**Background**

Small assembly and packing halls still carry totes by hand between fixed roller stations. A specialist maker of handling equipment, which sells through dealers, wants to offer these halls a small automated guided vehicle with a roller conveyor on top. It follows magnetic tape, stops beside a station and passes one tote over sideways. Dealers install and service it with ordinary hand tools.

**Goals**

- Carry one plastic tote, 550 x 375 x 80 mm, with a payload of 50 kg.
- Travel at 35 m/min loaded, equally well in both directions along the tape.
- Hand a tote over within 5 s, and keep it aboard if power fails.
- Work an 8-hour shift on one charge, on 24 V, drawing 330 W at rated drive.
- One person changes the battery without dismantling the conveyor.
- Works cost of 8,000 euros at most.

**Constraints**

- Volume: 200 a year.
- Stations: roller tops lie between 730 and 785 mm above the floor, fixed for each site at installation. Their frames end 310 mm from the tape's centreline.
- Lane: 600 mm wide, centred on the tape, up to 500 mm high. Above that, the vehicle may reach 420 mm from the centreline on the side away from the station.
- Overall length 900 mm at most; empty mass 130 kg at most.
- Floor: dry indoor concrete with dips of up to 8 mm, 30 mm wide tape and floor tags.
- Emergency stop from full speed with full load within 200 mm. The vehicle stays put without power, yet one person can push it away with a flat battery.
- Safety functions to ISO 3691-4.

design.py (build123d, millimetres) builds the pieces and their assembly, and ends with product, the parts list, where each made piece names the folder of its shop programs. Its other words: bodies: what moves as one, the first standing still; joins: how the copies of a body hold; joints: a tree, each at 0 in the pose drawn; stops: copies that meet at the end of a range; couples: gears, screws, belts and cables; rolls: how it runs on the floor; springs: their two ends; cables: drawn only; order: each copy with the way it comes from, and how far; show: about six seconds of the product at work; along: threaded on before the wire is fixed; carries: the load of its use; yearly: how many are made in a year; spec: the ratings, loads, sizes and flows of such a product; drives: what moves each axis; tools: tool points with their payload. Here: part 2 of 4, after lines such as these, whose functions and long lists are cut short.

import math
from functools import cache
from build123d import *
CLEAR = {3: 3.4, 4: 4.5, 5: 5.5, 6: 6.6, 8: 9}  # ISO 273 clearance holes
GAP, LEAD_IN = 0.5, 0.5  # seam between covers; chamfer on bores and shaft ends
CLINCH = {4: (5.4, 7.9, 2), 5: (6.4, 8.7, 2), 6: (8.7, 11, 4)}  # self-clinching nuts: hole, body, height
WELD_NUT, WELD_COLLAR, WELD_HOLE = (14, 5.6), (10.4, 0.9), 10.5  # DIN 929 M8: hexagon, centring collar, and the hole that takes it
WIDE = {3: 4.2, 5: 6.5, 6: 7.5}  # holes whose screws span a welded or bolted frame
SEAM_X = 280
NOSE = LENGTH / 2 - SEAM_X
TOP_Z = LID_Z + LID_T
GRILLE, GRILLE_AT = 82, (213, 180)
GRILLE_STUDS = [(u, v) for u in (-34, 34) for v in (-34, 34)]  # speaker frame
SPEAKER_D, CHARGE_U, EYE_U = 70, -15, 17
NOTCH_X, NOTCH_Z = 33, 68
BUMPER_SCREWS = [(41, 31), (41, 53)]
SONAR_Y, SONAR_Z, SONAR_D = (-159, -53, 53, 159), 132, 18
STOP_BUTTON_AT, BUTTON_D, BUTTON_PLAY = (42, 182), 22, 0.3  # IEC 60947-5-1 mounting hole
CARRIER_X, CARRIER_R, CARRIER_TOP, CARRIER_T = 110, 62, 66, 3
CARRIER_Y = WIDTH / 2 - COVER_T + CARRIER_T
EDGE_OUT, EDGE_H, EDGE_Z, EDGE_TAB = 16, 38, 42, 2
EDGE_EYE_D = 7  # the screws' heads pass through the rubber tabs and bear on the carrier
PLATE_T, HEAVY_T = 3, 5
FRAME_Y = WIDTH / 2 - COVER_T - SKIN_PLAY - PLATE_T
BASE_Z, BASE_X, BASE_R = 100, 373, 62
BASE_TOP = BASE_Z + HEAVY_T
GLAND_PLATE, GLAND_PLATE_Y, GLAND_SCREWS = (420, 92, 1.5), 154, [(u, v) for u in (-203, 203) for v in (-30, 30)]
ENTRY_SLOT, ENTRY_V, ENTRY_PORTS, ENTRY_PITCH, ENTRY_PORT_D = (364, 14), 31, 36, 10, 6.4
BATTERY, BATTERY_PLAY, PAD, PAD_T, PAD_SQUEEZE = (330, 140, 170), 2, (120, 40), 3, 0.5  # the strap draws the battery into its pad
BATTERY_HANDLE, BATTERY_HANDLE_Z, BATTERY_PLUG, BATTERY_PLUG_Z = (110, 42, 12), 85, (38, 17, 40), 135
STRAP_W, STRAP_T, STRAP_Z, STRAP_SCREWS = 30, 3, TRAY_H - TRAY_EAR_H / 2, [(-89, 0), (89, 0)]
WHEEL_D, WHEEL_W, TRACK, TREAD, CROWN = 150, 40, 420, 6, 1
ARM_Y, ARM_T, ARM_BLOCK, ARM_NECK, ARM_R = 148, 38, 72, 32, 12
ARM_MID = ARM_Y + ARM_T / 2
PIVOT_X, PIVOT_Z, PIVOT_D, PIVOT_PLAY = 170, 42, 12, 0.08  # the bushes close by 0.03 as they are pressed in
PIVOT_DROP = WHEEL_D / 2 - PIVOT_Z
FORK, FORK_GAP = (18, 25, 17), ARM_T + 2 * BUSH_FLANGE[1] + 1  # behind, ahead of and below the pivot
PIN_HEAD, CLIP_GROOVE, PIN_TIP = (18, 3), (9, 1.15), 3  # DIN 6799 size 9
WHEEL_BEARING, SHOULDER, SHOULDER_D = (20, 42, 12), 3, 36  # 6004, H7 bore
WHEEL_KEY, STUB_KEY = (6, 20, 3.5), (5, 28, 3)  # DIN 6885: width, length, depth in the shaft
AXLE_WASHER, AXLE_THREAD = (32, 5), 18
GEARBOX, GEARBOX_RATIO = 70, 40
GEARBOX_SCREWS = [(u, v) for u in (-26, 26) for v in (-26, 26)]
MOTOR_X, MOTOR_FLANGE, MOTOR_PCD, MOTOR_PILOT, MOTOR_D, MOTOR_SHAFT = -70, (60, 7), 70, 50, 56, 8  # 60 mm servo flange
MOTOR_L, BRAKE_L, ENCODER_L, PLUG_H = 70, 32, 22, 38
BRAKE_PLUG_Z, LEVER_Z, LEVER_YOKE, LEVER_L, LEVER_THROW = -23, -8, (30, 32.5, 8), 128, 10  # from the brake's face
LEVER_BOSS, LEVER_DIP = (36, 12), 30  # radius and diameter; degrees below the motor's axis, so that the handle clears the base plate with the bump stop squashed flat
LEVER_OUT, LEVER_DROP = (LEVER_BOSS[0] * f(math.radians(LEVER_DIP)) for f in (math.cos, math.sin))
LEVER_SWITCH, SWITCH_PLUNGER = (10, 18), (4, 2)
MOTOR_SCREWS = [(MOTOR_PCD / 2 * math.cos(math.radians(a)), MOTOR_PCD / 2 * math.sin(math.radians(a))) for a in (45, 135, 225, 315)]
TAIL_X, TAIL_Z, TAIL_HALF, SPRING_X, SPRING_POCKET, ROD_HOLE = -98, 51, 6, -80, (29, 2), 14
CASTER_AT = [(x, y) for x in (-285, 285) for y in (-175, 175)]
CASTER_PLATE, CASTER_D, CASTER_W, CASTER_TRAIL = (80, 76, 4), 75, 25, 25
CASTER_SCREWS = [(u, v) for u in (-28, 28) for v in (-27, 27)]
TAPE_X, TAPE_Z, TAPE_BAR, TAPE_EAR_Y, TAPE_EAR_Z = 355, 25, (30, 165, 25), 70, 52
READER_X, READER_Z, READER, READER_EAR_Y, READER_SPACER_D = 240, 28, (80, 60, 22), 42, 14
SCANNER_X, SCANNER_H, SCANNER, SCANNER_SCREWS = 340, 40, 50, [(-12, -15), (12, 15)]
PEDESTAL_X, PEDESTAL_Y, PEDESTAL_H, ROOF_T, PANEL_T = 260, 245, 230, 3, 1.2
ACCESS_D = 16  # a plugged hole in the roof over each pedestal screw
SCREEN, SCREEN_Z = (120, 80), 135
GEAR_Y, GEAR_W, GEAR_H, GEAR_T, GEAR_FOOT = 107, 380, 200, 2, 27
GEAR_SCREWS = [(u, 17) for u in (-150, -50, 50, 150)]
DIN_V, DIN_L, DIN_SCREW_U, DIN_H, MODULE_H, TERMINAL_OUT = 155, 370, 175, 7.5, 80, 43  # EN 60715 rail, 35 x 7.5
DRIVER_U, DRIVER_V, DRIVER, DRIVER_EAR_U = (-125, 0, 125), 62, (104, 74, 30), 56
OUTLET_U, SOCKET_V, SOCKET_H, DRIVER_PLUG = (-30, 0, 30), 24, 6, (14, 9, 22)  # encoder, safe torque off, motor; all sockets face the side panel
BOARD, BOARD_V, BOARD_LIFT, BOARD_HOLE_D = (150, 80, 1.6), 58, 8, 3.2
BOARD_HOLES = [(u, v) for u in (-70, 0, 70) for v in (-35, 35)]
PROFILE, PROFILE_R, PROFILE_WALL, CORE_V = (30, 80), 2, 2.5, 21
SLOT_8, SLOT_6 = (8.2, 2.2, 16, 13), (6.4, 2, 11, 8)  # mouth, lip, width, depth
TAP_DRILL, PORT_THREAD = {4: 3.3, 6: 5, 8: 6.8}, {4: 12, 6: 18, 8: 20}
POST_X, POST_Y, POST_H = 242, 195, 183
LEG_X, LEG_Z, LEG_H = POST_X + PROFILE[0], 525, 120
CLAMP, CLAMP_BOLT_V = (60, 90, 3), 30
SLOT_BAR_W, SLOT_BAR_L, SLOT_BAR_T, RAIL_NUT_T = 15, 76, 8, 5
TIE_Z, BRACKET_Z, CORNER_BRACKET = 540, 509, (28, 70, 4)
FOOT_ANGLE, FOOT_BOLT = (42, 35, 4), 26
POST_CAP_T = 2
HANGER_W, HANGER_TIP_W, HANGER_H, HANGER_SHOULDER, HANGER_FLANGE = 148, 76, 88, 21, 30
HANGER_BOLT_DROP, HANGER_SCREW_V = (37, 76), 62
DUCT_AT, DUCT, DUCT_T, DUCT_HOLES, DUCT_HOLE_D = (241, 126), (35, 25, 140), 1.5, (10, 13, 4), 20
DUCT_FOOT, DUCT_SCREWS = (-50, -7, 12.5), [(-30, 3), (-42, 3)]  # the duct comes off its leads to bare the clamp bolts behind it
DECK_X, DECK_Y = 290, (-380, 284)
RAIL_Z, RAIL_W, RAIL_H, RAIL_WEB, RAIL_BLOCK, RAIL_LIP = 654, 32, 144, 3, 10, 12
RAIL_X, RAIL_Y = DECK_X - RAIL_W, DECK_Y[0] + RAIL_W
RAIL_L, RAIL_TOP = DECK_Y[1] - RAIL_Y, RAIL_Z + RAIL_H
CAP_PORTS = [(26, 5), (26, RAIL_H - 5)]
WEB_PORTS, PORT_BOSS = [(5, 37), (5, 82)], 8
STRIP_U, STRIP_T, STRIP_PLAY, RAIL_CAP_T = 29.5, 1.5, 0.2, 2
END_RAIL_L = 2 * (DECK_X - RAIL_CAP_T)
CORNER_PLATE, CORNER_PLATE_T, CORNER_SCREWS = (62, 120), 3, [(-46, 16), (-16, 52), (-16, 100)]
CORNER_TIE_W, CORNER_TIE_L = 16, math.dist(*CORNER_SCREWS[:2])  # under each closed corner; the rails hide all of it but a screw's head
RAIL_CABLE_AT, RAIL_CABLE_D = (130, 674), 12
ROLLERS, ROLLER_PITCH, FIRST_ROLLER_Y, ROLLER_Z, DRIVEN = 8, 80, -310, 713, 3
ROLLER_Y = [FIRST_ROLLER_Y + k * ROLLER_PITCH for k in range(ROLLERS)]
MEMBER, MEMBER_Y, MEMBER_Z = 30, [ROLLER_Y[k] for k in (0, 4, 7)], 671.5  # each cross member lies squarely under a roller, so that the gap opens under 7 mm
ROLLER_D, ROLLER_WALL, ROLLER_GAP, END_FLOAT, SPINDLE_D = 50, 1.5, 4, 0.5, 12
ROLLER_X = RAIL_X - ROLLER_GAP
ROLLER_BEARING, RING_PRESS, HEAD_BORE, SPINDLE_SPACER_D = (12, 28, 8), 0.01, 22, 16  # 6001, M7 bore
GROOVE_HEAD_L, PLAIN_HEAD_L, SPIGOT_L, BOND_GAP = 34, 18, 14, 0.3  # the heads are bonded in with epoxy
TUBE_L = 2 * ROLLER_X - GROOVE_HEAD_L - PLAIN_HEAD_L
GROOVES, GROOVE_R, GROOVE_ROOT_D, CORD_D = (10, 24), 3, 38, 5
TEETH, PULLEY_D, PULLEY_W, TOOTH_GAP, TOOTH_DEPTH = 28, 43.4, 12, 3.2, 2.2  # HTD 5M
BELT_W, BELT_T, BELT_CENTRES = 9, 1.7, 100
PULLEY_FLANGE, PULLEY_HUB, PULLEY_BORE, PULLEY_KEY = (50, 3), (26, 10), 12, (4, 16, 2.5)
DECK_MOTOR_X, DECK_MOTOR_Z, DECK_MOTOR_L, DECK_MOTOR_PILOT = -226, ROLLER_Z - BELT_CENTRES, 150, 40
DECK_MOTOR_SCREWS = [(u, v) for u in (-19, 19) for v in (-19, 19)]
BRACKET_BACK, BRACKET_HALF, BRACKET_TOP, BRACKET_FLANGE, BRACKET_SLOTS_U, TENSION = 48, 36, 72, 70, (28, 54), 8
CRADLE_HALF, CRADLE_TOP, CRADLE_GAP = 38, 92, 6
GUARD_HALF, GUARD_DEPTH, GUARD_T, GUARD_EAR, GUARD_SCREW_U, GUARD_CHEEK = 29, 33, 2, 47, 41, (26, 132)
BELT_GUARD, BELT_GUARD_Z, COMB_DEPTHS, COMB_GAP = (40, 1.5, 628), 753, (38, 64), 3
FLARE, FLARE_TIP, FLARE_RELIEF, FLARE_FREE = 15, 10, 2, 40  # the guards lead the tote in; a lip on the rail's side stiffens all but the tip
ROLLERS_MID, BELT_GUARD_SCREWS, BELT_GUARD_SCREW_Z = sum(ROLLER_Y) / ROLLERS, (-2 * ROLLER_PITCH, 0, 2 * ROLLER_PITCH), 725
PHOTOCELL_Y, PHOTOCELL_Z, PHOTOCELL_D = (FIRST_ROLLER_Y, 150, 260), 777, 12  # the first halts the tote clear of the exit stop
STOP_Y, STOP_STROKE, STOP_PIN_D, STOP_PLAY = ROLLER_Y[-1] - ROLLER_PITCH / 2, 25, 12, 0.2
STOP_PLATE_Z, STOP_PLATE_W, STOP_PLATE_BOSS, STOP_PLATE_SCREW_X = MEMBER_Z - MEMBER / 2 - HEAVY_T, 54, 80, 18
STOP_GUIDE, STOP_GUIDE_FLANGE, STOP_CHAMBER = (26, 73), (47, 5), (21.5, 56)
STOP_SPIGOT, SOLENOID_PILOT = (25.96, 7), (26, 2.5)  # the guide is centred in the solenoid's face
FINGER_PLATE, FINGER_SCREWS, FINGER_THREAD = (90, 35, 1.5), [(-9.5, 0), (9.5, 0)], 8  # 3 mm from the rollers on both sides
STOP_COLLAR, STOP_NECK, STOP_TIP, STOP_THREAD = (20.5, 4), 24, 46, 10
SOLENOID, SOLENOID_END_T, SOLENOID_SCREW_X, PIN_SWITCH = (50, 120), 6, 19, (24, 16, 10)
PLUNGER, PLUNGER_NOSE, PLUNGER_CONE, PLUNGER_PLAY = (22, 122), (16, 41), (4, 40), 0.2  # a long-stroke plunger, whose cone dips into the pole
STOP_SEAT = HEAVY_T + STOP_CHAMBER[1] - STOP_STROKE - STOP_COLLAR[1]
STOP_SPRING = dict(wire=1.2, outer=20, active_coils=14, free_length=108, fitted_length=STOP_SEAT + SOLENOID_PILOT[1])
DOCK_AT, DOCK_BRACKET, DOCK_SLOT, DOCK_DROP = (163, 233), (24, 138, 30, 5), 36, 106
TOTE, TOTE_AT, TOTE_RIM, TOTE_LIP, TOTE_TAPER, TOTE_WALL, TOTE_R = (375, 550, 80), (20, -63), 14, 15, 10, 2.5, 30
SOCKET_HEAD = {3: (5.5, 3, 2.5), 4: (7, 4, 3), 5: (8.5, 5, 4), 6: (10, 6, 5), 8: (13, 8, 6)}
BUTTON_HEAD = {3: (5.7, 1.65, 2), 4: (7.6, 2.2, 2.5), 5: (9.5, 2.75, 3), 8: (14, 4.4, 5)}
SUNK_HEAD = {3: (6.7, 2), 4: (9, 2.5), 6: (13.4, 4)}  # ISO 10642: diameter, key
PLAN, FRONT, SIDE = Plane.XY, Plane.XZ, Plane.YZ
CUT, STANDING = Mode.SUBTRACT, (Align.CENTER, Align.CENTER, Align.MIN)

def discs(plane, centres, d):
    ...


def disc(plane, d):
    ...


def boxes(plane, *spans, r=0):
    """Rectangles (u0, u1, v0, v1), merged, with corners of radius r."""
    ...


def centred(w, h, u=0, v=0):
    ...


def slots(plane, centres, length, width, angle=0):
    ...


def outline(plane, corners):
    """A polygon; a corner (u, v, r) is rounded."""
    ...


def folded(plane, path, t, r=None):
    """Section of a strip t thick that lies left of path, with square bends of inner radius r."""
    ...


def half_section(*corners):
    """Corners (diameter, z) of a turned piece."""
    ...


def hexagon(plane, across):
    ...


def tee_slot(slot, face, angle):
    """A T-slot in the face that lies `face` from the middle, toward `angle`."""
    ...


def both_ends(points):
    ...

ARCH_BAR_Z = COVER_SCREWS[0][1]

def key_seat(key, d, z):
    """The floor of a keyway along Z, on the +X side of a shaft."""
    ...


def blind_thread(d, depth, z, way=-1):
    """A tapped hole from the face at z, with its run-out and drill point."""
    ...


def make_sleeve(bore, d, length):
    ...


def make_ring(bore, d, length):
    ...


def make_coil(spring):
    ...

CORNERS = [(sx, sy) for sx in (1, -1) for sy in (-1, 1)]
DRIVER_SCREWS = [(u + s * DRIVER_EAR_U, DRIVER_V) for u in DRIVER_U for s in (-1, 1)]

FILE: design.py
DIN_SCREWS = [(s * DIN_SCREW_U, DIN_V) for s in (-1, 1)]
STANDOFFS, STANDOFF_D = [(u, BOARD_V + v) for u, v in BOARD_HOLES], 4.2


def make_gear_plate(centres, d):
    with BuildPart() as plate:
        extrude(folded(SIDE, [(0, GEAR_H), (0, 0), (GEAR_FOOT, 0)], GEAR_T), GEAR_W / 2, both=True)
        extrude(discs(PLAN, GEAR_SCREWS, CLEAR[6]), GEAR_T, mode=CUT)
        extrude(discs(FRONT, DIN_SCREWS, CLINCH[4][0]), -GEAR_T, mode=CUT)
        extrude(discs(FRONT, centres, d), -GEAR_T, mode=CUT)
    return plate.part


def make_power_plate():
    return make_gear_plate(DRIVER_SCREWS, CLINCH[4][0])


def make_control_plate():
    return make_gear_plate(STANDOFFS, STANDOFF_D)


def make_interface_board():
    # Microcontroller, CAN port, sensor inputs and solenoid output
    with BuildPart() as board:
        extrude(boxes(PLAN, centred(*BOARD[:2])), BOARD[2])
        extrude(discs(PLAN, BOARD_HOLES, BOARD_HOLE_D), BOARD[2], mode=CUT)
    return board.part


def make_cable_duct():
    (w, d, h), (count, pitch, hole) = DUCT, DUCT_HOLES
    x, y, t, (toe, y0, y1) = w / 2, d / 2, DUCT_T, DUCT_FOOT
    with BuildPart() as duct:
        extrude(folded(PLAN, [(-x, y), (-x, -y), (x, -y), (x, y)], t), h)
        extrude(boxes(SIDE.offset(-x), (y0 - t, y1, 0, 3 * t)), t, mode=CUT)
        extrude(folded(FRONT.offset(-y0), [(toe, 0), (t - x, 0), (t - x, 3 * t)], t), y0 - y1)
        extrude(discs(PLAN, DUCT_SCREWS, CLEAR[4]), t, mode=CUT)
        extrude(discs(SIDE.offset(x), [(0, h / 2 + (k - (count - 1) / 2) * pitch) for k in range(count)], hole), -DUCT_T, mode=CUT)
    return duct.part


# ---------------------------------------------------------------- posts
@cache
def post_section():
    (w, h), wall = PROFILE, PROFILE_WALL
    inner, outer = SLOT_8[2] / 2 + wall, h / 2 - SLOT_8[3] - wall
    with BuildSketch() as section:
        RectangleRounded(w, h, PROFILE_R)
        for face, angle in ((w / 2, 0), (h / 2, 90), (w / 2, 180), (h / 2, 270)):
            add(tee_slot(SLOT_8, face, angle), mode=CUT)
        add(boxes(PLAN, *[(a * 6.5, a * (w / 2 - wall), b * inner, b * outer) for a, b in CORNERS], r=1), mode=CUT)
        add(discs(PLAN, both_ends([(0, CORE_V)]), TAP_DRILL[8]), mode=CUT)
    return section.sketch


def make_post():
    with BuildPart() as post:
        extrude(post_section(), POST_H)
        for z, way in ((0, 1), (POST_H, -1)):
            extrude(discs(PLAN.offset(z), both_ends([(0, CORE_V)]), 8), way * PORT_THREAD[8], mode=CUT)
    return post.part


def make_leg():
    with BuildPart() as leg:
        extrude(post_section(), LEG_H)
        extrude(discs(PLAN, both_ends([(0, CORE_V)]), 8), PORT_THREAD[8], mode=CUT)
        extrude(discs(SIDE, [(0, TIE_Z - LEG_Z)], CLEAR[8]), PROFILE[0] / 2, both=True, mode=CUT)
    return leg.part


CLAMP_BOLTS = [(s * PROFILE[0] / 2, t * CLAMP_BOLT_V) for s in (-1, 1) for t in (-1, 1)]


def make_flat(w, h, t, centres, d, r=2):
    with BuildPart() as plate:
        extrude(boxes(PLAN, centred(w, h), r=r), t)
        extrude(discs(PLAN, centres, d), t, mode=CUT)
    return plate.part


def make_clamp_plate():
    return make_flat(*CLAMP, CLAMP_BOLTS, CLEAR[8])


def make_slot_bar():
    return make_flat(SLOT_BAR_W, SLOT_BAR_L, SLOT_BAR_T, both_ends([(0, CLAMP_BOLT_V)]), 8)


def make_tie_bar():
    return make_flat(SLOT_BAR_W, TIE_Z - BRACKET_Z + SLOT_BAR_W, SLOT_BAR_T, both_ends([(0, (TIE_Z - BRACKET_Z) / 2)]), 8)


def make_post_cap():
    return make_flat(*PROFILE, POST_CAP_T, both_ends([(0, CORE_V)]), CLEAR[8])  # upper stop of the height setting


def make_foot_angle():
    leg, w, t = FOOT_ANGLE
    with BuildPart() as angle:
        extrude(folded(FRONT, [(-leg, 0), (0, 0), (0, leg)], t), w / 2, both=True)
        extrude(discs(PLAN, [(-FOOT_BOLT, 0)], CLEAR[8]), t, mode=CUT)
        extrude(discs(SIDE, [(0, FOOT_BOLT)], CLEAR[8]), -t, mode=CUT)
    return angle.part


def make_hanger():
    with BuildPart() as hanger:
        extrude(folded(FRONT, [(0, -HANGER_H), (0, 0), (-HANGER_FLANGE, 0)], PLATE_T), HANGER_W / 2, both=True)
        for s in (-1, 1):
            extrude(outline(SIDE, [(s * HANGER_W / 2, -HANGER_SHOULDER), (s * HANGER_W / 2, -HANGER_H), (s * HANGER_TIP_W / 2, -HANGER_H)]), -PLATE_T, mode=CUT)
        extrude(discs(SIDE, [(0, -drop) for drop in HANGER_BOLT_DROP], CLEAR[8]), -PLATE_T, mode=CUT)
        extrude(discs(PLAN, [(-RAIL_W / 2, s * HANGER_SCREW_V) for s in (-1, 1)], WIDE[5]), -PLATE_T, mode=CUT)
    return hanger.part


# ---------------------------------------------------------------- deck frame
@cache
def rail_section():
    """A channel with a 6 mm slot above and below, screw ports, and grooves for the cover strip."""
    groove = STRIP_T / 2 + STRIP_PLAY
    with BuildSketch() as section:
        add(boxes(PLAN, (0, RAIL_W, 0, RAIL_H), r=1))
        add(boxes(PLAN, (RAIL_WEB, STRIP_U - groove - 2, RAIL_BLOCK, RAIL_H - RAIL_BLOCK), (RAIL_WEB, RAIL_W + 1, RAIL_LIP, RAIL_H - RAIL_LIP),
                  (STRIP_U - groove, STRIP_U + groove, RAIL_BLOCK, RAIL_H - RAIL_BLOCK)), mode=CUT)
        add(boxes(PLAN, *[centred(5, 5, RAIL_WEB + 2.5, v) for _, v in CAP_PORTS], r=1), mode=CUT)
        add(discs(PLAN, WEB_PORTS, PORT_BOSS))
        add(discs(PLAN, CAP_PORTS + WEB_PORTS, TAP_DRILL[4]), mode=CUT)
        with Locations((RAIL_W / 2, RAIL_H / 2)):
            for angle in (90, 270):
                add(tee_slot(SLOT_6, RAIL_H / 2, angle), mode=CUT)
    return section.sketch


def make_rail(length, threads, holes):
    """Along Z. threads: ports tapped at (z = 0, z = length); holes: (z, v, d) through the web."""
    with BuildPart() as rail:
        extrude(rail_section(), length)
        for ports, z, way in zip(threads, (0, length), (1, -1)):
            extrude(discs(PLAN.offset(z), ports, 4), way * PORT_THREAD[4], mode=CUT)
        for z, v, d in holes:
            extrude(discs(SIDE, [(v, z)], d), RAIL_WEB + (PORT_BOSS if v in [p[1] for p in WEB_PORTS] else 0), mode=CUT)
    return rail.part


RAIL_HOLES = [*[(y, ROLLER_Z, CLEAR[8]) for y in ROLLER_Y], *[(y, MEMBER_Z, CLEAR[6]) for y in MEMBER_Y],
              *[(ROLLERS_MID + y, BELT_GUARD_SCREW_Z, CLEAR[4]) for y in BELT_GUARD_SCREWS]]
SENSOR_HOLES = [*[(y, PHOTOCELL_Z, PHOTOCELL_D + BUTTON_PLAY) for y in PHOTOCELL_Y], (*RAIL_CABLE_AT, RAIL_CABLE_D)]
DRIVE_RAIL = RAIL_L, (WEB_PORTS, CAP_PORTS), [(y - RAIL_Y, z - RAIL_Z, d) for y, z, d in RAIL_HOLES]
SENSOR_RAIL = RAIL_L, (CAP_PORTS, WEB_PORTS), [(DECK_Y[1] - y, z - RAIL_Z, d) for y, z, d in RAIL_HOLES + SENSOR_HOLES]
END_RAIL = END_RAIL_L, (CAP_PORTS, CAP_PORTS), [(END_RAIL_L / 2 + s * (RAIL_X + u), v, CLEAR[4]) for s in (-1, 1) for u, v in WEB_PORTS]


def make_drive_rail():
    return make_rail(*DRIVE_RAIL)


def make_sensor_rail():
    return make_rail(*SENSOR_RAIL)


def make_end_rail():
    return make_rail(*END_RAIL)


STRIP_H = RAIL_H - 2 * (RAIL_BLOCK + STRIP_PLAY)


def make_strip(length):
    with BuildPart() as strip:
        extrude(boxes(PLAN, centred(STRIP_T, STRIP_H)), length - GAP)
    return strip.part


def make_side_strip():
    return make_strip(RAIL_L)


def make_end_strip():
    return make_strip(END_RAIL_L)


def make_rail_cap():
    return make_flat(RAIL_W, RAIL_H, RAIL_CAP_T, [(u - RAIL_W / 2, v - RAIL_H / 2) for u, v in CAP_PORTS], CLEAR[4], r=1)


def make_corner_plate():
    w, length = CORNER_PLATE
    with BuildPart() as plate:
        extrude(outline(PLAN, [(0, 0, 2), (0, length, 2), (-RAIL_W, length, 2), (-w, RAIL_W, 2), (-w, 0, 2)]), CORNER_PLATE_T / 2, both=True)
        extrude(discs(PLAN, CORNER_SCREWS, CLEAR[5]), CORNER_PLATE_T / 2, both=True, mode=CUT)
    return plate.part


def make_corner_tie():
    with BuildPart() as tie:
        extrude(slots(PLAN, [(CORNER_TIE_L / 2, 0)], CORNER_TIE_L + CORNER_TIE_W, CORNER_TIE_W), CORNER_PLATE_T)
        extrude(discs(PLAN, [(0, 0), (CORNER_TIE_L, 0)], CLEAR[5]), CORNER_PLATE_T, mode=CUT)
    return tie.part


@cache
def member_section():
    with BuildSketch() as section:
        RectangleRounded(MEMBER, MEMBER, PROFILE_R)
        for angle in (0, 90, 180, 270):
            add(tee_slot(SLOT_6, MEMBER / 2, angle), mode=CUT)
        add(boxes(PLAN, *[centred(5, 5, a * 10.3, b * 10.3) for a, b in CORNERS], r=1), mode=CUT)
        Circle(TAP_DRILL[6] / 2, mode=CUT)
    return section.sketch


def make_cross_member():
    # 30 x 30 profile with 6 mm slots
    with BuildPart() as member:
        extrude(member_section(), RAIL_X, both=True)
        for way in (1, -1):
            extrude(disc(PLAN.offset(-way * RAIL_X), 6), way * PORT_THREAD[6], mode=CUT)
    return member.part


def make_belt_guard():
    # A channel over the roller heads, whose comb reaches down between the rollers; both ends flare, so that it serves both sides
    (w, t, length), (outer, inner), d = BELT_GUARD, COMB_DEPTHS, ROLLER_D + 2 * COMB_GAP
    sin, cos = math.sin(math.radians(FLARE)), math.cos(math.radians(FLARE))
    run = (w - FLARE_TIP) / sin
    knee, low = length / 2 - run * cos, ROLLER_Z - BELT_GUARD_Z - d / 2
    flare = Plane((-w, knee, 0), x_dir=(cos, -sin, 0), z_dir=(-sin, -cos, 0))
    wall = Plane((-w, knee, 0), x_dir=(sin, cos, 0), z_dir=(cos, -sin, 0))
    fold = [(-w + s * sin + 2 * t * cos, knee + s * cos - 2 * t * sin) for s in (FLARE_RELIEF, run)]
    gaps = [(y - ROLLERS_MID - knee) / cos for y in ROLLER_Y[-2:]]
    with BuildPart() as guard:
        extrude(outline(PLAN, [(2 * t - w, 0), (-2 * t, 0), (-2 * t, fold[1][1]), *fold[::-1], (2 * t - w, knee - FLARE_RELIEF)]), -t)
        extrude(folded(flare.offset(-FLARE_RELIEF), [(3 * t, 0), (0, 0), (0, -inner)], t), FLARE_RELIEF - run)
        extrude(slots(wall, [(s, low) for s in gaps], 2 * d, (d + t * sin) / cos, 90), t, mode=CUT)
        extrude(boxes(wall, (gaps[-1], run, low + d, -inner)), t, mode=CUT)
        mirror(about=FRONT)
        extrude(folded(FRONT, [(0, low + d), (0, 0), (-3 * t, 0)], t), length / 2 - FLARE_FREE, both=True)
        extrude(folded(FRONT, [(0, -outer), (0, 0), (-w, 0), (-w, -inner)], t), knee - FLARE_RELIEF, both=True)
        for face in (SIDE, SIDE.offset(t - w)):
            extrude(slots(face, [(y - ROLLERS_MID, low) for y in ROLLER_Y[1:-1]], 2 * d, d, 90), -t, mode=CUT)
        extrude(discs(SIDE, [(y, BELT_GUARD_SCREW_Z - BELT_GUARD_Z) for y in BELT_GUARD_SCREWS], CLINCH[4][0]), -t, mode=CUT)
    return guard.part


# ---------------------------------------------------------------- rollers and their drive
TUBE_BORE = ROLLER_D - 2 * ROLLER_WALL


def make_roller_tube():
    return make_ring(TUBE_BORE, ROLLER_D, TUBE_L)


def make_spindle():
    with BuildPart() as spindle:
        extrude(disc(PLAN, SPINDLE_D), RAIL_X, both=True)  # ground bar, h8: it slides through the bearings
        for way in (1, -1):
            revolve(blind_thread(8, AXLE_THREAD, -way * RAIL_X, way), Axis.Z, mode=CUT)
    return spindle.part


def make_spindle_spacer():
    return make_sleeve(SPINDLE_D + 0.2, SPINDLE_SPACER_D, ROLLER_GAP - END_FLOAT)


def head_section(length, nose):
    """A roller head from its bearing end at z = 0; nose is its outside up to the full diameter."""
    seat, width, spigot, c = ROLLER_BEARING[1] - RING_PRESS, ROLLER_BEARING[2], TUBE_BORE - BOND_GAP, LEAD_IN
    end = length + SPIGOT_L
    return half_section((HEAD_BORE, width), (seat, width), (seat, c), (seat + 2 * c, 0), *nose, (ROLLER_D, length), (spigot, length), (spigot, end - 1.5), (spigot - 1, end), (HEAD_BORE, end))


def make_plain_head():
    with BuildPart() as head:
        revolve(head_section(PLAIN_HEAD_L, [(ROLLER_D - 2 * LEAD_IN, 0), (ROLLER_D, LEAD_IN)]), Axis.Z)
    return head.part


def make_groove_head():
    with BuildPart() as head:
        revolve(head_section(GROOVE_HEAD_L, [(ROLLER_D - 2 * LEAD_IN, 0), (ROLLER_D, LEAD_IN)]), Axis.Z)
        revolve(slots(FRONT, [(GROOVE_ROOT_D / 2 + 3 * GROOVE_R, z) for z in GROOVES], 6 * GROOVE_R, 2 * GROOVE_R), Axis.Z, mode=CUT)
    return head.part


def tooth_gaps(plane):
    with BuildSketch(plane) as gaps:
        with PolarLocations(PULLEY_D / 2 - TOOTH_DEPTH + TOOTH_GAP, TEETH):
            SlotOverall(2 * TOOTH_GAP, TOOTH_GAP)
    return gaps.sketch


def make_toothed_head():
    with BuildPart() as head:
        revolve(head_section(PLAIN_HEAD_L, [(PULLEY_D, 0), (PULLEY_D, PULLEY_W), (ROLLER_D, PULLEY_W)]), Axis.Z)
        extrude(tooth_gaps(PLAN), PULLEY_W - GAP, mode=CUT)
    return head.part


PULLEY_KEYWAY = PULLEY_BORE / 2 + PULLEY_KEY[0] - PULLEY_KEY[2] + 0.3
PULLEY_END = PULLEY_W + PULLEY_HUB[1]


def make_motor_pulley():
    (flange, t), hub, c = PULLEY_FLANGE, PULLEY_HUB[0], LEAD_IN
    with BuildPart() as pulley:
        revolve(half_section((PULLEY_BORE, -t), (flange, -t), (flange, 0), (PULLEY_D, 0), (PULLEY_D, PULLEY_W), (hub, PULLEY_W), (hub, PULLEY_END),
                             (PULLEY_BORE + 2 * c, PULLEY_END), (PULLEY_BORE, PULLEY_END - c)), Axis.Z)
        extrude(tooth_gaps(PLAN.offset(GAP)), PULLEY_W - GAP, mode=CUT)
        extrude(boxes(PLAN.offset(-t), (0, PULLEY_KEYWAY, -PULLEY_KEY[0] / 2, PULLEY_KEY[0] / 2)), PULLEY_END + t, mode=CUT)
        extrude(discs(FRONT, [(0, PULLEY_END - PULLEY_HUB[1] / 2)], 4), hub / 2, mode=CUT)
    return pulley.part


BRACKET_FRONT = MEMBER_Y[1] - MEMBER / 2 - ROLLER_Y[DRIVEN]
BRACKET_SLOT_V = MEMBER_Z - DECK_MOTOR_Z
GUARD_SCREWS = both_ends([(GUARD_SCREW_U, 0)])


def make_motor_bracket():
    """Origin on the motor's face; its slots tension the belt, and its cradle round the driven roller keeps fingers out."""
    with BuildPart() as bracket:
        extrude(folded(PLAN.offset(-BRACKET_HALF), [(BRACKET_FLANGE, BRACKET_FRONT), (-PLATE_T, BRACKET_FRONT), (-PLATE_T, -BRACKET_BACK)], PLATE_T), BRACKET_HALF + BRACKET_TOP)
        extrude(boxes(SIDE, (-CRADLE_HALF, CRADLE_HALF, 0, CRADLE_TOP), r=3), -PLATE_T)
        for centres, d in (([(0, BELT_CENTRES)], ROLLER_D + 2 * CRADLE_GAP), ([(0, 0)], DECK_MOTOR_PILOT + 0.3), (DECK_MOTOR_SCREWS, CLEAR[4]), (GUARD_SCREWS, 3)):
            extrude(discs(SIDE, centres, d), -PLATE_T, mode=CUT)
        extrude(slots(FRONT.offset(-BRACKET_FRONT), [(u, BRACKET_SLOT_V) for u in BRACKET_SLOTS_U], CLEAR[5] + TENSION, CLEAR[5], 90), PLATE_T, mode=CUT)
    return bracket.part


def make_pulley_guard():
    """Its cheeks rise above the driven roller and cover both runs of the belt."""
    y, x, t = GUARD_HALF, -GUARD_DEPTH, GUARD_T
    with BuildPart() as guard:
        extrude(folded(PLAN, [(0, -GUARD_EAR), (0, -y), (x, -y), (x, y), (0, y), (0, GUARD_EAR)], t), BRACKET_HALF, both=True)
        extrude(folded(FRONT, [(x - t, -BRACKET_HALF), (x - t, -BRACKET_HALF - 3 * t), (-2 * t, -BRACKET_HALF - 3 * t)], t), y - 2 * t, both=True)
        for side in (FRONT.offset(y), FRONT.offset(-y - t)):
            extrude(outline(side, [(-2 * t, 0), (-2 * t, GUARD_CHEEK[1], 3), (-GUARD_CHEEK[0], GUARD_CHEEK[1], 3), (-GUARD_CHEEK[0], 0)]), t)
        extrude(discs(SIDE, GUARD_SCREWS, CLEAR[3]), -t, mode=CUT)
    return guard.part


# ---------------------------------------------------------------- exit stop
SOLENOID_SCREWS = both_ends([(SOLENOID_SCREW_X, 0)])
STOP_PLATE_SCREWS = [(s * STOP_PLATE_SCREW_X, y - STOP_Y) for y in MEMBER_Y[1:] for s in (-1, 1)]


def make_stop_plate():
    """Bridges two cross members, which take the knock of a full tote."""
    span = (-STOP_PLATE_W / 2, STOP_PLATE_W / 2, MEMBER_Y[1] - MEMBER / 2 - STOP_Y, MEMBER_Y[2] + MEMBER / 2 - STOP_Y)
    with BuildPart() as plate:
        extrude(boxes(PLAN, span, centred(STOP_PLATE_BOSS, STOP_PLATE_W), r=5), HEAVY_T)
        for centres, d in (([(0, 0)], SOLENOID_PILOT[0] + GAP), (SOLENOID_SCREWS, CLEAR[4]), (STOP_PLATE_SCREWS, WIDE[5])):
            extrude(discs(PLAN, centres, d), HEAVY_T, mode=CUT)
    return plate.part


def make_stop_guide():
    (d, h), (flange, t), (room, depth), (spigot, drop), c = STOP_GUIDE, STOP_GUIDE_FLANGE, STOP_CHAMBER, STOP_SPIGOT, LEAD_IN
    with BuildPart() as guide:
        revolve(half_section((room, -drop), (spigot - 2 * c, -drop), (spigot, c - drop), (spigot, 0), (flange, 0), (flange, t), (d, t), (d, h - c), (d - 2 * c, h),
                             (STOP_PIN_D, h), (STOP_PIN_D, depth + c), (STOP_PIN_D + 2 * c, depth), (room, depth)), Axis.Z)
        extrude(discs(PLAN, SOLENOID_SCREWS, CLEAR[4]), t, mode=CUT)
        extrude(discs(PLAN.offset(h), FINGER_SCREWS, 3), -FINGER_THREAD, mode=CUT)
    return guide.part


def make_finger_plate():
    """Fills the gap between the last two rollers, over the nips beside the stop's guide."""
    w, d, t = FINGER_PLATE
    with BuildPart() as plate:
        extrude(boxes(PLAN, centred(w, d), r=1), t)
        extrude(disc(PLAN, STOP_PIN_D + GAP), t, mode=CUT)
        extrude(discs(PLAN, FINGER_SCREWS, CLEAR[3]), t, mode=CUT)
    return plate.part


def make_stop_pin():
    d, (collar, t), end = STOP_PIN_D - STOP_PLAY, STOP_COLLAR, -STOP_NECK - STOP_THREAD
    with BuildPart() as pin:
        revolve(half_section((0, end), (4.4, end), (6, end + 0.8), (6, -STOP_NECK - 2), (4.6, -STOP_NECK - 2), (4.6, -STOP_NECK), (d, -STOP_NECK), (d, 0), (collar, 0), (collar, t),
                             (d, t), (d, t + STOP_TIP - 1.5), (d - 3, t + STOP_TIP), (0, t + STOP_TIP)), Axis.Z)
    return pin.part


def make_stop_spring():
    return make_coil(STOP_SPRING)


def make_docking_bracket():
    w, h, foot, t = DOCK_BRACKET
    with BuildPart() as bracket:
        extrude(folded(SIDE, [(foot, 0), (0, 0), (0, -h)], t), w / 2, both=True)
        extrude(discs(PLAN, [(0, MEMBER_Y[2] - DOCK_AT[1])], CLEAR[5]), -t, mode=CUT)
        extrude(slots(FRONT, [(0, -DOCK_DROP)], DOCK_SLOT + 10, t, 90), -t, mode=CUT)
    return bracket.part


# ---------------------------------------------------------------- bought fasteners and bearings
@cache
def make_socket_screw(d, length):
    head, h, key = SOCKET_HEAD[d]
    with BuildPart() as screw:
        revolve(half_section((0, -length), (0.8 * d, -length), (d, 0.1 * d - length), (d, 0), (head, 0), (head, 0.9 * h), (0.9 * head, h), (0, h)), Axis.Z)
        extrude(hexagon(PLAN.offset(h), key), -0.55 * h, mode=CUT)
    return screw.part


@cache
def make_button_screw(d, length):
    head, h, key = BUTTON_HEAD[d]
    with BuildPart() as screw:
        revolve(half_section((0, -length), (0.8 * d, -length), (d, 0.1 * d - length), (d, 0), (head, 0), (head, 0.15 * h), (0.8 * head, 0.65 * h), (0.45 * head, h), (0, h)), Axis.Z)
        extrude(hexagon(PLAN.offset(h), key), -0.6 * h, mode=CUT)
    return screw.part


def make_sunk_screw(d, length):
    head, key = SUNK_HEAD[d]
    with BuildPart() as screw:
        revolve(half_section((0, -length), (d, -length), (d, (d - head) / 2), (head, 0), (0, 0)), Axis.Z)
        extrude(hexagon(PLAN, key), -0.45 * d, mode=CUT)
    return screw.part


def make_rod(d, length):
    with BuildPart() as rod:
        extrude(disc(PLAN, d), length)
    return rod.part


@cache
def make_nut(d, across, h):
    with BuildPart() as nut:
        extrude(hexagon(PLAN, across), h)
        Hole(d / 2)
    return nut.part

@cache
def make_weld_nut():
    """As welded, with its projections melted down."""
    with BuildPart() as nut:
        extrude(hexagon(PLAN, WELD_NUT[0]), WELD_NUT[1])
        extrude(disc(PLAN, WELD_COLLAR[0]), -WELD_COLLAR[1])
        Hole(8 / 2)
    return nut.part


@cache
def make_clinch_nut(d):
    shank, body, h = CLINCH[d]
    with BuildPart() as nut:
        revolve(half_section((d, -0.9), (shank, -0.9), (shank, 0), (body, 0), (body, h), (d, h)), Axis.Z)
    return nut.part


@cache
def make_slot_nut():
    return make_flat(10.4, 14, RAIL_NUT_T, [(0, 0)], 5, r=0.5)


@cache
def make_spring_nut():
    """Its sprung ball bears on the floor of an upright slot, and keeps it at the height where it is put."""
    ball = SLOT_8[3] - SLOT_8[1] - SLOT_BAR_T
    with BuildPart() as nut:
        extrude(boxes(PLAN, (-SLOT_BAR_W / 2, SLOT_BAR_W / 2, -7, 13), r=0.5), SLOT_BAR_T)
        extrude(disc(PLAN, 8), SLOT_BAR_T, mode=CUT)
        with Locations((0, 9, 3 - ball)):
            Sphere(3)
    return nut.part


def make_clip():
    with BuildPart() as clip:
        extrude(disc(PLAN, 18.5), 1.1)
        extrude(disc(PLAN, CLIP_GROOVE[0]), 1.1, mode=CUT)
        extrude(boxes(PLAN, (0, 10, -3.8, 3.8)), 1.1, mode=CUT)
    return clip.part


def make_key(key):
    with BuildPart() as piece:
        extrude(slots(PLAN, [(0, 0)], key[1], key[0]), key[0])
    return piece.part


def make_bearing_ring(bearing, outer):
    bore, d, width = bearing
    race = bore + 0.32 * (d - bore)
    return make_ring(race + 0.6, d, width) if outer else make_ring(bore, race, width)


def make_corner_bracket():
    leg, w, t = CORNER_BRACKET
    with BuildPart() as bracket:
        extrude(outline(FRONT, [(0, 0), (leg, 0), (leg, -t), (t, -leg), (0, -leg)]), w / 2, both=True)
        extrude(boxes(FRONT, (t, leg, -t, -leg)), w / 2 - 3, both=True, mode=CUT)
        extrude(discs(PLAN, [(PROFILE[0] / 2, s * CORE_V) for s in (-1, 1)], CLEAR[8]), -t, mode=CUT)
        extrude(discs(SIDE, [(0, BRACKET_Z - LEG_Z)], CLEAR[8]), t, mode=CUT)
    return bracket.part


# ---------------------------------------------------------------- bought drive units
GEARBOX_INPUT = Plane((MOTOR_X, 0, -GEARBOX / 2), x_dir=(0, 0, -1), z_dir=(1, 0, 0))


def make_gearbox_case():
    with BuildPart() as case:
        extrude(boxes(PLAN, centred(GEARBOX, GEARBOX), r=6), -GEARBOX)
        extrude(disc(PLAN, SHOULDER_D - 0.04), SHOULDER - GAP)
        extrude(disc(GEARBOX_INPUT, MOTOR_D), -MOTOR_X - GEARBOX / 2)
        extrude(boxes(GEARBOX_INPUT, centred(MOTOR_FLANGE[0], MOTOR_FLANGE[0]), r=4), 10)
        revolve(half_section((0, -GEARBOX), (24.1, -GEARBOX), (24.1, -56), (54, -56), (54, -15), (24.1, -15), (24.1, -1), (27, -1), (27, SHOULDER), (0, SHOULDER)), Axis.Z, mode=CUT)
        extrude(disc(GEARBOX_INPUT, 14.1), -MOTOR_X, mode=CUT)
        extrude(disc(GEARBOX_INPUT, MOTOR_PILOT), 3, mode=CUT)
        extrude(discs(GEARBOX_INPUT, MOTOR_SCREWS, 4), 10, mode=CUT)
        extrude(discs(PLAN, GEARBOX_SCREWS, 6), -12, mode=CUT)
    return case.part


def make_gearbox_output():
    with BuildPart() as shaft:
        revolve(half_section((15, -GEARBOX), (24, -GEARBOX), (24, -55.8), (34, -55.8), (34, -50), (24, -50), (24, -22), (50, -22), (50, -15.2), (24, -15.2), (24, -1), (15, -1)), Axis.Z)
        extrude(boxes(PLAN, (0, 9.8, -STUB_KEY[0] / 2, STUB_KEY[0] / 2)), -GEARBOX, mode=CUT)
    return shaft.part


def make_gearbox_input():
    with BuildPart() as pinion:
        revolve(half_section((MOTOR_SHAFT, 4), (14, 4), (14, 46), (24, 46), (16, 56), (0, 56), (0, 22), (MOTOR_SHAFT, 22)), Axis.Z)
    return pinion.part


def plug(z, width=14):
    """A socket on top of a motor."""
    return boxes(FRONT.offset(-20), centred(width, 14, 0, z), r=2)


def make_wheel_motor():
    flange, t = MOTOR_FLANGE
    with BuildPart() as motor:
        extrude(boxes(PLAN, centred(flange, flange), r=4), -t)
        extrude(disc(PLAN, MOTOR_D), -MOTOR_L)
        extrude(disc(PLAN, MOTOR_PILOT - 0.04), 2.5)
        extrude(plug(-MOTOR_L + 20, 18), 20 - PLUG_H)
        extrude(disc(PLAN.offset(-10), 31), 18 - MOTOR_L, mode=CUT)
        Hole(MOTOR_SHAFT / 2 + 0.05)
        extrude(discs(PLAN, MOTOR_SCREWS, CLEAR[4]), -t, mode=CUT)
    return motor.part


def make_wheel_rotor():
    with BuildPart() as rotor:
        extrude(disc(PLAN.offset(20), MOTOR_SHAFT), -MOTOR_L - BRAKE_L - ENCODER_L - 14)
        extrude(disc(PLAN.offset(-10.2), 30), 18.4 - MOTOR_L)
    return rotor.part


def make_wheel_brake():
    with BuildPart() as brake:
        extrude(disc(PLAN, MOTOR_D), -BRAKE_L)
        extrude(plug(BRAKE_PLUG_Z), 20 - PLUG_H)
        extrude(discs(FRONT, [(0, LEVER_Z)], 5), LEVER_YOKE[1], both=True)
        extrude(discs(FRONT, [(0, LEVER_Z)], LEVER_YOKE[2]), LEVER_YOKE[0] - 0.1, both=True)
        extrude(disc(PLAN, MOTOR_SHAFT + 0.1), -BRAKE_L, mode=CUT)
    return brake.part


def make_brake_lever():
    """The brake's hand release: a yoke on its two pins, with a handle that ends behind the side cover."""
    inner, outer, w = LEVER_YOKE
    with BuildPart() as lever:
        extrude(disc(PLAN, 2 * outer), w / 2, both=True)
        extrude(disc(PLAN, 2 * inner), w / 2, both=True, mode=CUT)
        extrude(boxes(PLAN, (0, outer, -outer, outer)), w / 2, both=True, mode=CUT)
        for s in (1, -1):
            extrude(disc(FRONT.offset(s * inner), w), s * (outer - inner))
        extrude(disc(FRONT, 5.1), outer, both=True, mode=CUT)
        extrude(discs(PLAN, [(-LEVER_OUT, -LEVER_DROP)], LEVER_BOSS[1] - GAP), w / 2, both=True)
        extrude(discs(SIDE.offset(-LEVER_OUT), [(-LEVER_DROP, 0)], 6), LEVER_OUT - LEVER_L)
        extrude(discs(SIDE.offset(-LEVER_L), [(-LEVER_DROP, 0)], 10), 25)
    return lever.part


def make_lever_switch():
    """On the brake's flank. The lever's boss holds its plunger in, and its contact closed, only while the lever is home."""
    (w, length), (d, out), (radius, boss) = LEVER_SWITCH, SWITCH_PLUNGER, LEVER_BOSS
    with BuildPart() as switch:
        extrude(boxes(PLAN.offset(-out), (0, radius + boss / 2, -w / 2, w / 2), r=1), -length)
        extrude(disc(PLAN.offset(-out), MOTOR_D), -length, mode=CUT)
        extrude(discs(PLAN, [(radius, 0)], d), -out)
    return switch.part


def make_wheel_encoder():
    with BuildPart() as encoder:
        extrude(disc(PLAN, 44), -ENCODER_L)
        extrude(plug(-ENCODER_L / 2), 20 - PLUG_H)
        extrude(disc(PLAN, MOTOR_SHAFT + 0.1), 4 - ENCODER_L, mode=CUT)
    return encoder.part


def make_deck_motor():
    with BuildPart() as motor:
        extrude(boxes(PLAN, centred(MOTOR_FLANGE[0], MOTOR_FLANGE[0]), r=5), -65)
        extrude(disc(PLAN, MOTOR_D), -DECK_MOTOR_L)
        extrude(disc(PLAN, DECK_MOTOR_PILOT), 2.5)
        extrude(disc(PLAN.offset(2.5), PULLEY_BORE + 0.1), -32.5, mode=CUT)
        extrude(discs(PLAN, DECK_MOTOR_SCREWS, 4), -10, mode=CUT)
    return motor.part


def make_deck_brake():
    """On the motor's rear end, with two pins for its hand lever and the outlet for the motor's lead."""
    with BuildPart() as brake:
        extrude(disc(PLAN, MOTOR_D), -BRAKE_L)
        extrude(disc(PLAN.offset(-BRAKE_L), 14), -10)
        extrude(discs(FRONT, [(0, LEVER_Z)], 5), LEVER_YOKE[1], both=True)
        extrude(discs(FRONT, [(0, LEVER_Z)], LEVER_YOKE[2]), LEVER_YOKE[0] - 0.1, both=True)
    return brake.part


PULLEY_OUT = ROLLER_X + DECK_MOTOR_X


def make_deck_motor_shaft():
    with BuildPart() as shaft:
        extrude(disc(PLAN, PULLEY_BORE - 0.02), PULLEY_OUT + PULLEY_FLANGE[1], both=True)
        extrude(slots(key_seat(PULLEY_KEY, PULLEY_BORE, PULLEY_OUT - PULLEY_END / 2), [(0, 0)], PULLEY_KEY[1], PULLEY_KEY[0]), PULLEY_KEY[0])
    return shaft.part


def make_toothed_belt():
    with BuildPart() as belt:
        extrude(slots(PLAN, [(0, 0)], BELT_CENTRES + PULLEY_D + 2 * BELT_T, PULLEY_D + 2 * BELT_T), BELT_W / 2, both=True)
        extrude(slots(PLAN, [(0, 0)], BELT_CENTRES + PULLEY_D, PULLEY_D), BELT_W / 2, both=True, mode=CUT)
    return belt.part


def make_round_belt():
    d = GROOVE_ROOT_D + CORD_D
    with BuildPart() as belt:
        path = slots(PLAN, [(0, 0)], ROLLER_PITCH + d, d).wire()
        sweep(disc(Plane(path @ 0, z_dir=path % 0), CORD_D), path)
    return belt.part


def make_solenoid():
    bore, neck, tip = (size[0] + PLUNGER_PLAY for size in (PLUNGER, PLUNGER_NOSE, PLUNGER_CONE))
    floor = STOP_SEAT - STOP_NECK - PLUNGER[1]
    with BuildPart() as coil:
        extrude(disc(PLAN, SOLENOID[0]), -SOLENOID[1])
        extrude(boxes(PLAN.offset(-SOLENOID[1]), centred(*PIN_SWITCH[:2]), r=2), -PIN_SWITCH[2])
        extrude(disc(PLAN, SOLENOID_PILOT[0]), -SOLENOID_PILOT[1], mode=CUT)
        revolve(half_section((0, floor), (tip, floor), (bore, floor + PLUNGER_CONE[1]), (bore, -SOLENOID_END_T), (neck, -SOLENOID_END_T), (neck, 0), (0, 0)), Axis.Z, mode=CUT)
        extrude(discs(PLAN, SOLENOID_SCREWS, 4), -10, mode=CUT)
    return coil.part


def make_plunger():
    (d, length), (nose, shoulder), (tip, cone) = PLUNGER, PLUNGER_NOSE, PLUNGER_CONE
    with BuildPart() as plunger:
        revolve(half_section((0, -length), (tip, -length), (d, cone - length), (d, -shoulder), (nose, -shoulder), (nose, 0), (0, 0)), Axis.Z)
        extrude(disc(PLAN, 6), -STOP_THREAD - 3, mode=CUT)
    return plunger.part


CASTER_AXLE = (-CASTER_TRAIL, CASTER_D / 2 - BASE_Z)


def make_caster_plate():
    w, d, t = CASTER_PLATE
    with BuildPart() as plate:
        extrude(boxes(PLAN, centred(w, d), r=8), -t)
        revolve(half_section((0, 0), (50, 0), (50, -10), (12, -10), (12, -16), (20, -16), (20, -19), (0, -19)), Axis.Z)
        extrude(discs(PLAN, CASTER_SCREWS, CLEAR[8]), -t, mode=CUT)
    return plate.part


def make_caster_fork():
    x, z = CASTER_AXLE
    with BuildPart() as fork:
        extrude(outline(FRONT, [(-19, -12), (19, -12), (x + 8, z - 10, 8), (x - 16, z - 10, 8)]), CASTER_W / 2 + 4, both=True)
        extrude(boxes(FRONT, (-50, 50, -15.9, -BASE_Z)), CASTER_W / 2 + 0.2, both=True, mode=CUT)
        extrude(disc(PLAN.offset(-10), 52), -5.9)
        extrude(disc(PLAN, 12.1), -16, mode=CUT)
        extrude(discs(FRONT, [CASTER_AXLE], 10), CASTER_W / 2 + 4, both=True)
    return fork.part


def make_caster_wheel():
    w = CASTER_W / 2
    with BuildPart() as wheel:
        revolve(half_section((10.1, -w), (CASTER_D, -w, 5), (CASTER_D, w, 5), (10.1, w)), Axis.Z)
    return wheel.part


# ---------------------------------------------------------------- bought electrics
def plug_nose(plane, size):
    """What goes into a socket: a keyed nose with a latching bead."""
    w, h, _ = size
    key = h // 4
    nose = outline(plane, [(-w / 2, -h / 2), (w / 2, -h / 2), (w / 2, h / 2 - key), (w / 2 - key, h / 2), (-w / 2, h / 2)])
    return (nose, -12), (boxes(plane.offset(-8), centred(w // 2 + 1, h + 1)), -2)


def make_battery():
    (w, out, bar), front = BATTERY_HANDLE, BATTERY[0] / 2
    with BuildPart() as battery:
        extrude(boxes(PLAN.offset(BATTERY_HANDLE_Z), (0, front + out, -w / 2, w / 2), r=bar + 4), bar / 2, both=True)
        extrude(boxes(PLAN.offset(BATTERY_HANDLE_Z), (0, front + out - bar, bar - w / 2, w / 2 - bar), r=4), bar / 2, both=True, mode=CUT)
        extrude(boxes(PLAN, centred(*BATTERY[:2]), r=8), BATTERY[2])
        for sketch, depth in plug_nose(Plane((front, 0, BATTERY_PLUG_Z), x_dir=(0, 1, 0), z_dir=(1, 0, 0)), BATTERY_PLUG):
            extrude(sketch, depth, mode=CUT)
    return battery.part


def make_plug(size):
    w, h, length = size
    with BuildPart() as housing:
        extrude(boxes(PLAN, centred(w + 4, h + 4), r=2), length)
        for sketch, depth in plug_nose(PLAN, size):
            extrude(sketch, depth)
    return housing.part


def make_din_rail():
    with BuildPart() as rail:
        extrude(folded(SIDE, [(-17.5, DIN_H - 1), (-13.5, DIN_H - 1), (-13.5, 0), (13.5, 0), (13.5, DIN_H - 1), (17.5, DIN_H - 1)], 1, 0.5), DIN_L / 2, both=True)
        extrude(discs(PLAN, both_ends([(DIN_SCREW_U, 0)]), CLEAR[4]), 1, mode=CUT)
    return rail.part


def make_module(width, depth):
    """A device that clips on the mounting rail, with a row of terminals above and below."""
    h = MODULE_H / 2
    with BuildPart() as module:
        extrude(boxes(SIDE, (-h, h, 4, TERMINAL_OUT + 9), (-23, 23, 4, depth)), width / 2, both=True)
        extrude(boxes(SIDE, (-17, 17, 4, DIN_H), (-17.6, 17.6, DIN_H - 1.1, DIN_H)), width / 2, both=True, mode=CUT)
        screws = [(u * 9, s * (h - 8)) for u in range(-int(width / 18 - 0.5), int(width / 18 - 0.5) + 1) for s in (-1, 1)]
        extrude(discs(PLAN.offset(TERMINAL_OUT + 9), screws, 5), -4, mode=CUT)
    return module.part


def make_driver():
    w, h, depth = DRIVER
    with BuildPart() as driver:
        extrude(boxes(PLAN, centred(2 * DRIVER_EAR_U + 10, h), r=2), 3)
        extrude(boxes(PLAN, centred(w - 2, h), r=2), depth)
        extrude(boxes(PLAN.offset(depth), *[centred(16, 10, u, SOCKET_V) for u in (-35, 10, 35)]), SOCKET_H)
        for u in OUTLET_U:
            extrude(boxes(PLAN.offset(depth), centred(DRIVER_PLUG[0] + 4, DRIVER_PLUG[1] + 4, u, -SOCKET_V)), SOCKET_H)
            for sketch, way in plug_nose(Plane((u, -SOCKET_V, depth + SOCKET_H)), DRIVER_PLUG):
                extrude(sketch, way, mode=CUT)
        extrude(discs(PLAN, both_ends([(DRIVER_EAR_U, 0)]), CLEAR[4]), 3, mode=CUT)
    return driver.part


@cache
def make_barrel(d, length, head, h):
    """A threaded device that goes into a panel from the front; its head stands on z = 0."""
    with BuildPart() as device:
        revolve(half_section((0, -length), (d, -length), (d, 0), (head, 0), (head, h, min(h / 2, 3)), (0, h)), Axis.Z)
    return device.part


def make_stop_button():
    with BuildPart() as button:
        revolve(half_section((0, -24), (BUTTON_D, -24), (BUTTON_D, -22), (BUTTON_D - 1, -22), (BUTTON_D - 1, -20), (BUTTON_D, -20), (BUTTON_D, 0),
                             (34, 0), (34, 5), (26, 9), (14, 9), (14, -20), (0, -20)), Axis.Z)
    return button.part


def make_contact_block():
    with BuildPart() as block:
        extrude(boxes(PLAN.offset(-18), centred(30, 40), r=2), -24)
        revolve(half_section((0, -24), (BUTTON_D, -24), (BUTTON_D, -22), (BUTTON_D - 1, -22), (BUTTON_D - 1, -20), (BUTTON_D, -20), (BUTTON_D, -18), (0, -18)), Axis.Z, mode=CUT)
    return block.part


def make_mushroom():
    with BuildPart() as knob:
        revolve(half_section((0, -20), (14, -20), (14, 12), (33, 12), (33, 21, 4), (0, 23)), Axis.Z)
    return knob.part


def make_turn_switch(bezel, grip):
    with BuildPart() as switch:
        revolve(half_section((0, -42), (BUTTON_D, -42), (BUTTON_D, 0), (bezel, 0), (bezel, 6), (0, 6)), Axis.Z)
        extrude(slots(PLAN.offset(6), [(0, 0)], *grip), 14)
    return switch.part


def make_screen():
    w, h = SCREEN
    with BuildPart() as screen:
        extrude(boxes(PLAN, centred(w + 14, h + 14), r=4), 5)
        extrude(boxes(PLAN, centred(w, h), r=1), -34)
        extrude(boxes(PLAN.offset(5), centred(w - 20, h - 20)), -1, mode=CUT)
        extrude(boxes(PLAN.offset(-PANEL_T), *[centred(12, h + GAP + 1.2, u) for u in (-40, 40)]), -3)
    return screen.part


def make_speaker():
    with BuildPart() as speaker:
        extrude(boxes(PLAN, centred(77, 77), r=5), 2)
        revolve(half_section((0, 0), (SPEAKER_D, 0), (SPEAKER_D, 4), (44, 16), (44, 28), (0, 28)), Axis.Z)
        revolve(half_section((0, 0), (SPEAKER_D - 6, 0), (20, 12), (0, 9)), Axis.Z, mode=CUT)
        extrude(discs(PLAN, GRILLE_STUDS, CLEAR[3]), 2, mode=CUT)
    return speaker.part


def make_scanner():
    with BuildPart() as scanner:
        extrude(boxes(PLAN, centred(SCANNER, SCANNER), r=4), 33)
        revolve(half_section((0, 33), (46, 33), (40, 64), (44, 64), (44, 70), (0, 70)), Axis.Z)
        extrude(discs(PLAN, SCANNER_SCREWS, 3), 8, mode=CUT)
    return scanner.part


def make_tape_sensor():
    d, w, h = TAPE_BAR
    ear = TAPE_EAR_Z - TAPE_Z
    with BuildPart() as bar:
        extrude(boxes(PLAN, (-d, 0, -w / 2, w / 2), r=1), h - 8)
        extrude(outline(SIDE, [(-55, 0), (55, 0), (55, h - 8), (45, h), (-45, h), (-55, h - 8)]), -d)
        extrude(boxes(SIDE, (-w / 2 + 2, w / 2 - 2, 1, ear + 7)), -6)
        extrude(discs(SIDE.offset(-d), [(0, h / 2)], 12), -6)
        extrude(discs(SIDE, [(s * TAPE_EAR_Y, ear) for s in (-1, 1)], 4), -6, mode=CUT)
    return bar.part


def make_reader():
    with BuildPart() as reader:
        extrude(boxes(PLAN, centred(*READER[:2]), r=6), READER[2])
        extrude(slots(PLAN.offset(READER[2]), [(0, 0)], 2 * READER_EAR_Y + 16, 16, 90), -4)
        extrude(discs(PLAN, both_ends([(0, READER_EAR_Y)]), CLEAR[5]), READER[2], mode=CUT)
    return reader.part


def make_docking_sensor():
    with BuildPart() as sensor:
        extrude(boxes(PLAN, centred(22, 50), r=2), 22)
        extrude(discs(PLAN.offset(22), both_ends([(0, 11)]), 12), 2)
        extrude(discs(PLAN, both_ends([(0, DOCK_SLOT / 2)]), 4), 10, mode=CUT)
    return sensor.part


def make_bumper_edge():
    """A hollow pressure-sensitive rubber edge with flat moulded ends."""
    start, y = CARRIER_X - CARRIER_R, CARRIER_Y
    with BuildPart() as edge:
        with BuildLine(PLAN.offset(EDGE_Z)) as path:
            first = CenterArc((start, CARRIER_R - y), CARRIER_R, -90, 90)
            last = CenterArc((start, y - CARRIER_R), CARRIER_R, 0, 90)
            Line(first @ 1, last @ 0)
        with BuildSketch(Plane((start, -y, EDGE_Z), x_dir=(0, -1, 0), z_dir=(-1, 0, 0))):
            add(outline(PLAN, [(0, -EDGE_H / 2), (EDGE_OUT, -EDGE_H / 2, 10), (EDGE_OUT, EDGE_H / 2, 10), (0, EDGE_H / 2)]))
        sweep(path=path.line)
        for side in (FRONT.offset(y), FRONT.offset(-y - EDGE_TAB)):
            extrude(boxes(side, (NOTCH_X + GAP, start, EDGE_Z - EDGE_H / 2, EDGE_Z + EDGE_H / 2)), EDGE_TAB)
        extrude(discs(FRONT, BUMPER_SCREWS, EDGE_EYE_D), y + EDGE_TAB, both=True, mode=CUT)
    return edge.part


def make_grommet(hole, t):
    with BuildPart() as grommet:
        revolve(half_section((hole - 3, -1.5), (hole + 1.6, -1.5), (hole + 1.6, 0), (hole, 0), (hole, t), (hole + 1.6, t), (hole + 1.6, t + 1.5), (hole - 3, t + 1.5)), Axis.Z)
    return grommet.part


def make_roof_plug():
    d = ACCESS_D
    with BuildPart() as cap:
        revolve(half_section((0, 0), (d - 2, 0), (d - 2, -ROOF_T - 2), (d - 0.5, -ROOF_T - 2), (d + 0.8, -ROOF_T), (d, -ROOF_T), (d, 0), (d + 3, 0), (d + 2, 1), (0, 1)), Axis.Z)
    return cap.part


def make_cable_entry():
    # Split along its row of ports, it closes round leads that have their plugs on; ports without a lead stay shut
    (w, d), t = ENTRY_SLOT, GLAND_PLATE[2]
    with BuildPart() as strip:
        extrude(boxes(PLAN.offset(t), centred(w + 6, d + 6), r=4), 3)
        extrude(boxes(PLAN, centred(w, d), r=2), t)
        extrude(boxes(PLAN, centred(w + 1.2, d + 1.2), r=2), -3)
        with GridLocations(ENTRY_PITCH, 0, ENTRY_PORTS, 1):
            Hole(ENTRY_PORT_D / 2)
    return strip.part


def make_tote():
    (w, length, h), t = TOTE, TOTE_WALL

    def level(z, inset):
        return boxes(PLAN.offset(z), centred(w - 2 * inset, length - 2 * inset), r=max(TOTE_R - inset / 2, 5))

    with BuildPart() as tote:
        extrude(level(h, 0), -TOTE_LIP)
        fillet(tote.edges().group_by(Axis.Z)[-1], 4)
        extrude(level(h - t, t), t - TOTE_LIP, mode=CUT)
        loft([level(0, TOTE_RIM + TOTE_TAPER - t), level(h - 1, TOTE_RIM - t)])
        loft([level(t, TOTE_RIM + TOTE_TAPER), level(h, TOTE_RIM)], mode=CUT)
    return tote.part


# ---------------------------------------------------------------- places
UP, DOWN, AHEAD, ASTERN, LEFT, RIGHT = (0, 0, 1), (0, 0, -1), (1, 0, 0), (-1, 0, 0), (0, 1, 0), (0, -1, 0)


def at(point, z=UP, x=None):
    return Location(Plane(point, x_dir=x or (LEFT if z[0] else AHEAD), z_dir=z))


def each(*levels):
    """Every place of each level within every place of the one before."""
    return levels[0] if len(levels) == 1 else [a * b for a in levels[0] for b in each(*levels[1:])]


def spots(centres, z=0, way=UP):
    return [at((u, v, z), way) for u, v in centres]


def copies(piece, *levels):
    return [place * piece for place in each(*levels)]


TURNS = [Location(), Rot(0, 0, 180)]
FLANKS = each(TURNS, [at((0, -FRAME_Y - PLATE_T, 0), RIGHT)])
ENDS = each(TURNS, [Pos(SEAM_X, 0, 0)])
HANDS = (-1, 1)
DRIVES = [at((0, s * ARM_Y, WHEEL_D / 2), (0, s, 0)) for s in HANDS]
EYES = [place * Pos(PIVOT_X, s * PIVOT_DROP, 0) for place, s in zip(DRIVES, HANDS)]
INPUTS = each(DRIVES, [Location(GEARBOX_INPUT)])
MOTORS = [place * turn for place, turn in zip(INPUTS, TURNS)]  # both with their sockets upward
LEVERS = [place * Pos(0, 0, LEVER_Z - MOTOR_L) * Rot(angle, 0, 0) for place, angle in zip(INPUTS, (0, 180))]  # both with their handles low
LEVER_SWITCHES = [place * Pos(0, 0, LEVER_Z - MOTOR_L - LEVER_YOKE[2] / 2) * Rot(0, 0, 180 - s * LEVER_DIP) for place, s in zip(INPUTS, HANDS)]
SPRINGS = [Pos(SPRING_X, s * ARM_MID, 0) for s in HANDS]
PIVOTS = [at((PIVOT_X, s * (ARM_MID + FORK_GAP / 2 + HEAVY_T), PIVOT_Z), (0, -s, 0), UP) for s in HANDS]
ARCH_BARS = each(FLANKS, [Pos(0, ARCH_BAR_Z, -2 * PLATE_T)])
GLAND_PLATES = each(TURNS[::-1], [Pos(0, GLAND_PLATE_Y, TOP_Z)])  # both with their ports outward
STRAP = at((BATTERY[0] / 2, 0, TOP_Z + STRAP_Z), AHEAD)
CASTERS = spots(CASTER_AT, BASE_Z)
GRILLES = each(FLANKS, [Pos(*GRILLE_AT, 0)])
SONARS = each(ENDS, [at((NOSE, y, SONAR_Z), AHEAD) for y in SONAR_Y])
SCANNERS = each(TURNS, [Pos(SCANNER_X, 0, BASE_TOP)])
TAPES = each(TURNS, [Pos(TAPE_X, 0, 0)])
GEAR_PLATES = each(TURNS, [Pos(0, -GEAR_Y, TOP_Z)])
POWER, CONTROL = GEAR_FACES = each(GEAR_PLATES, [Location(FRONT)])
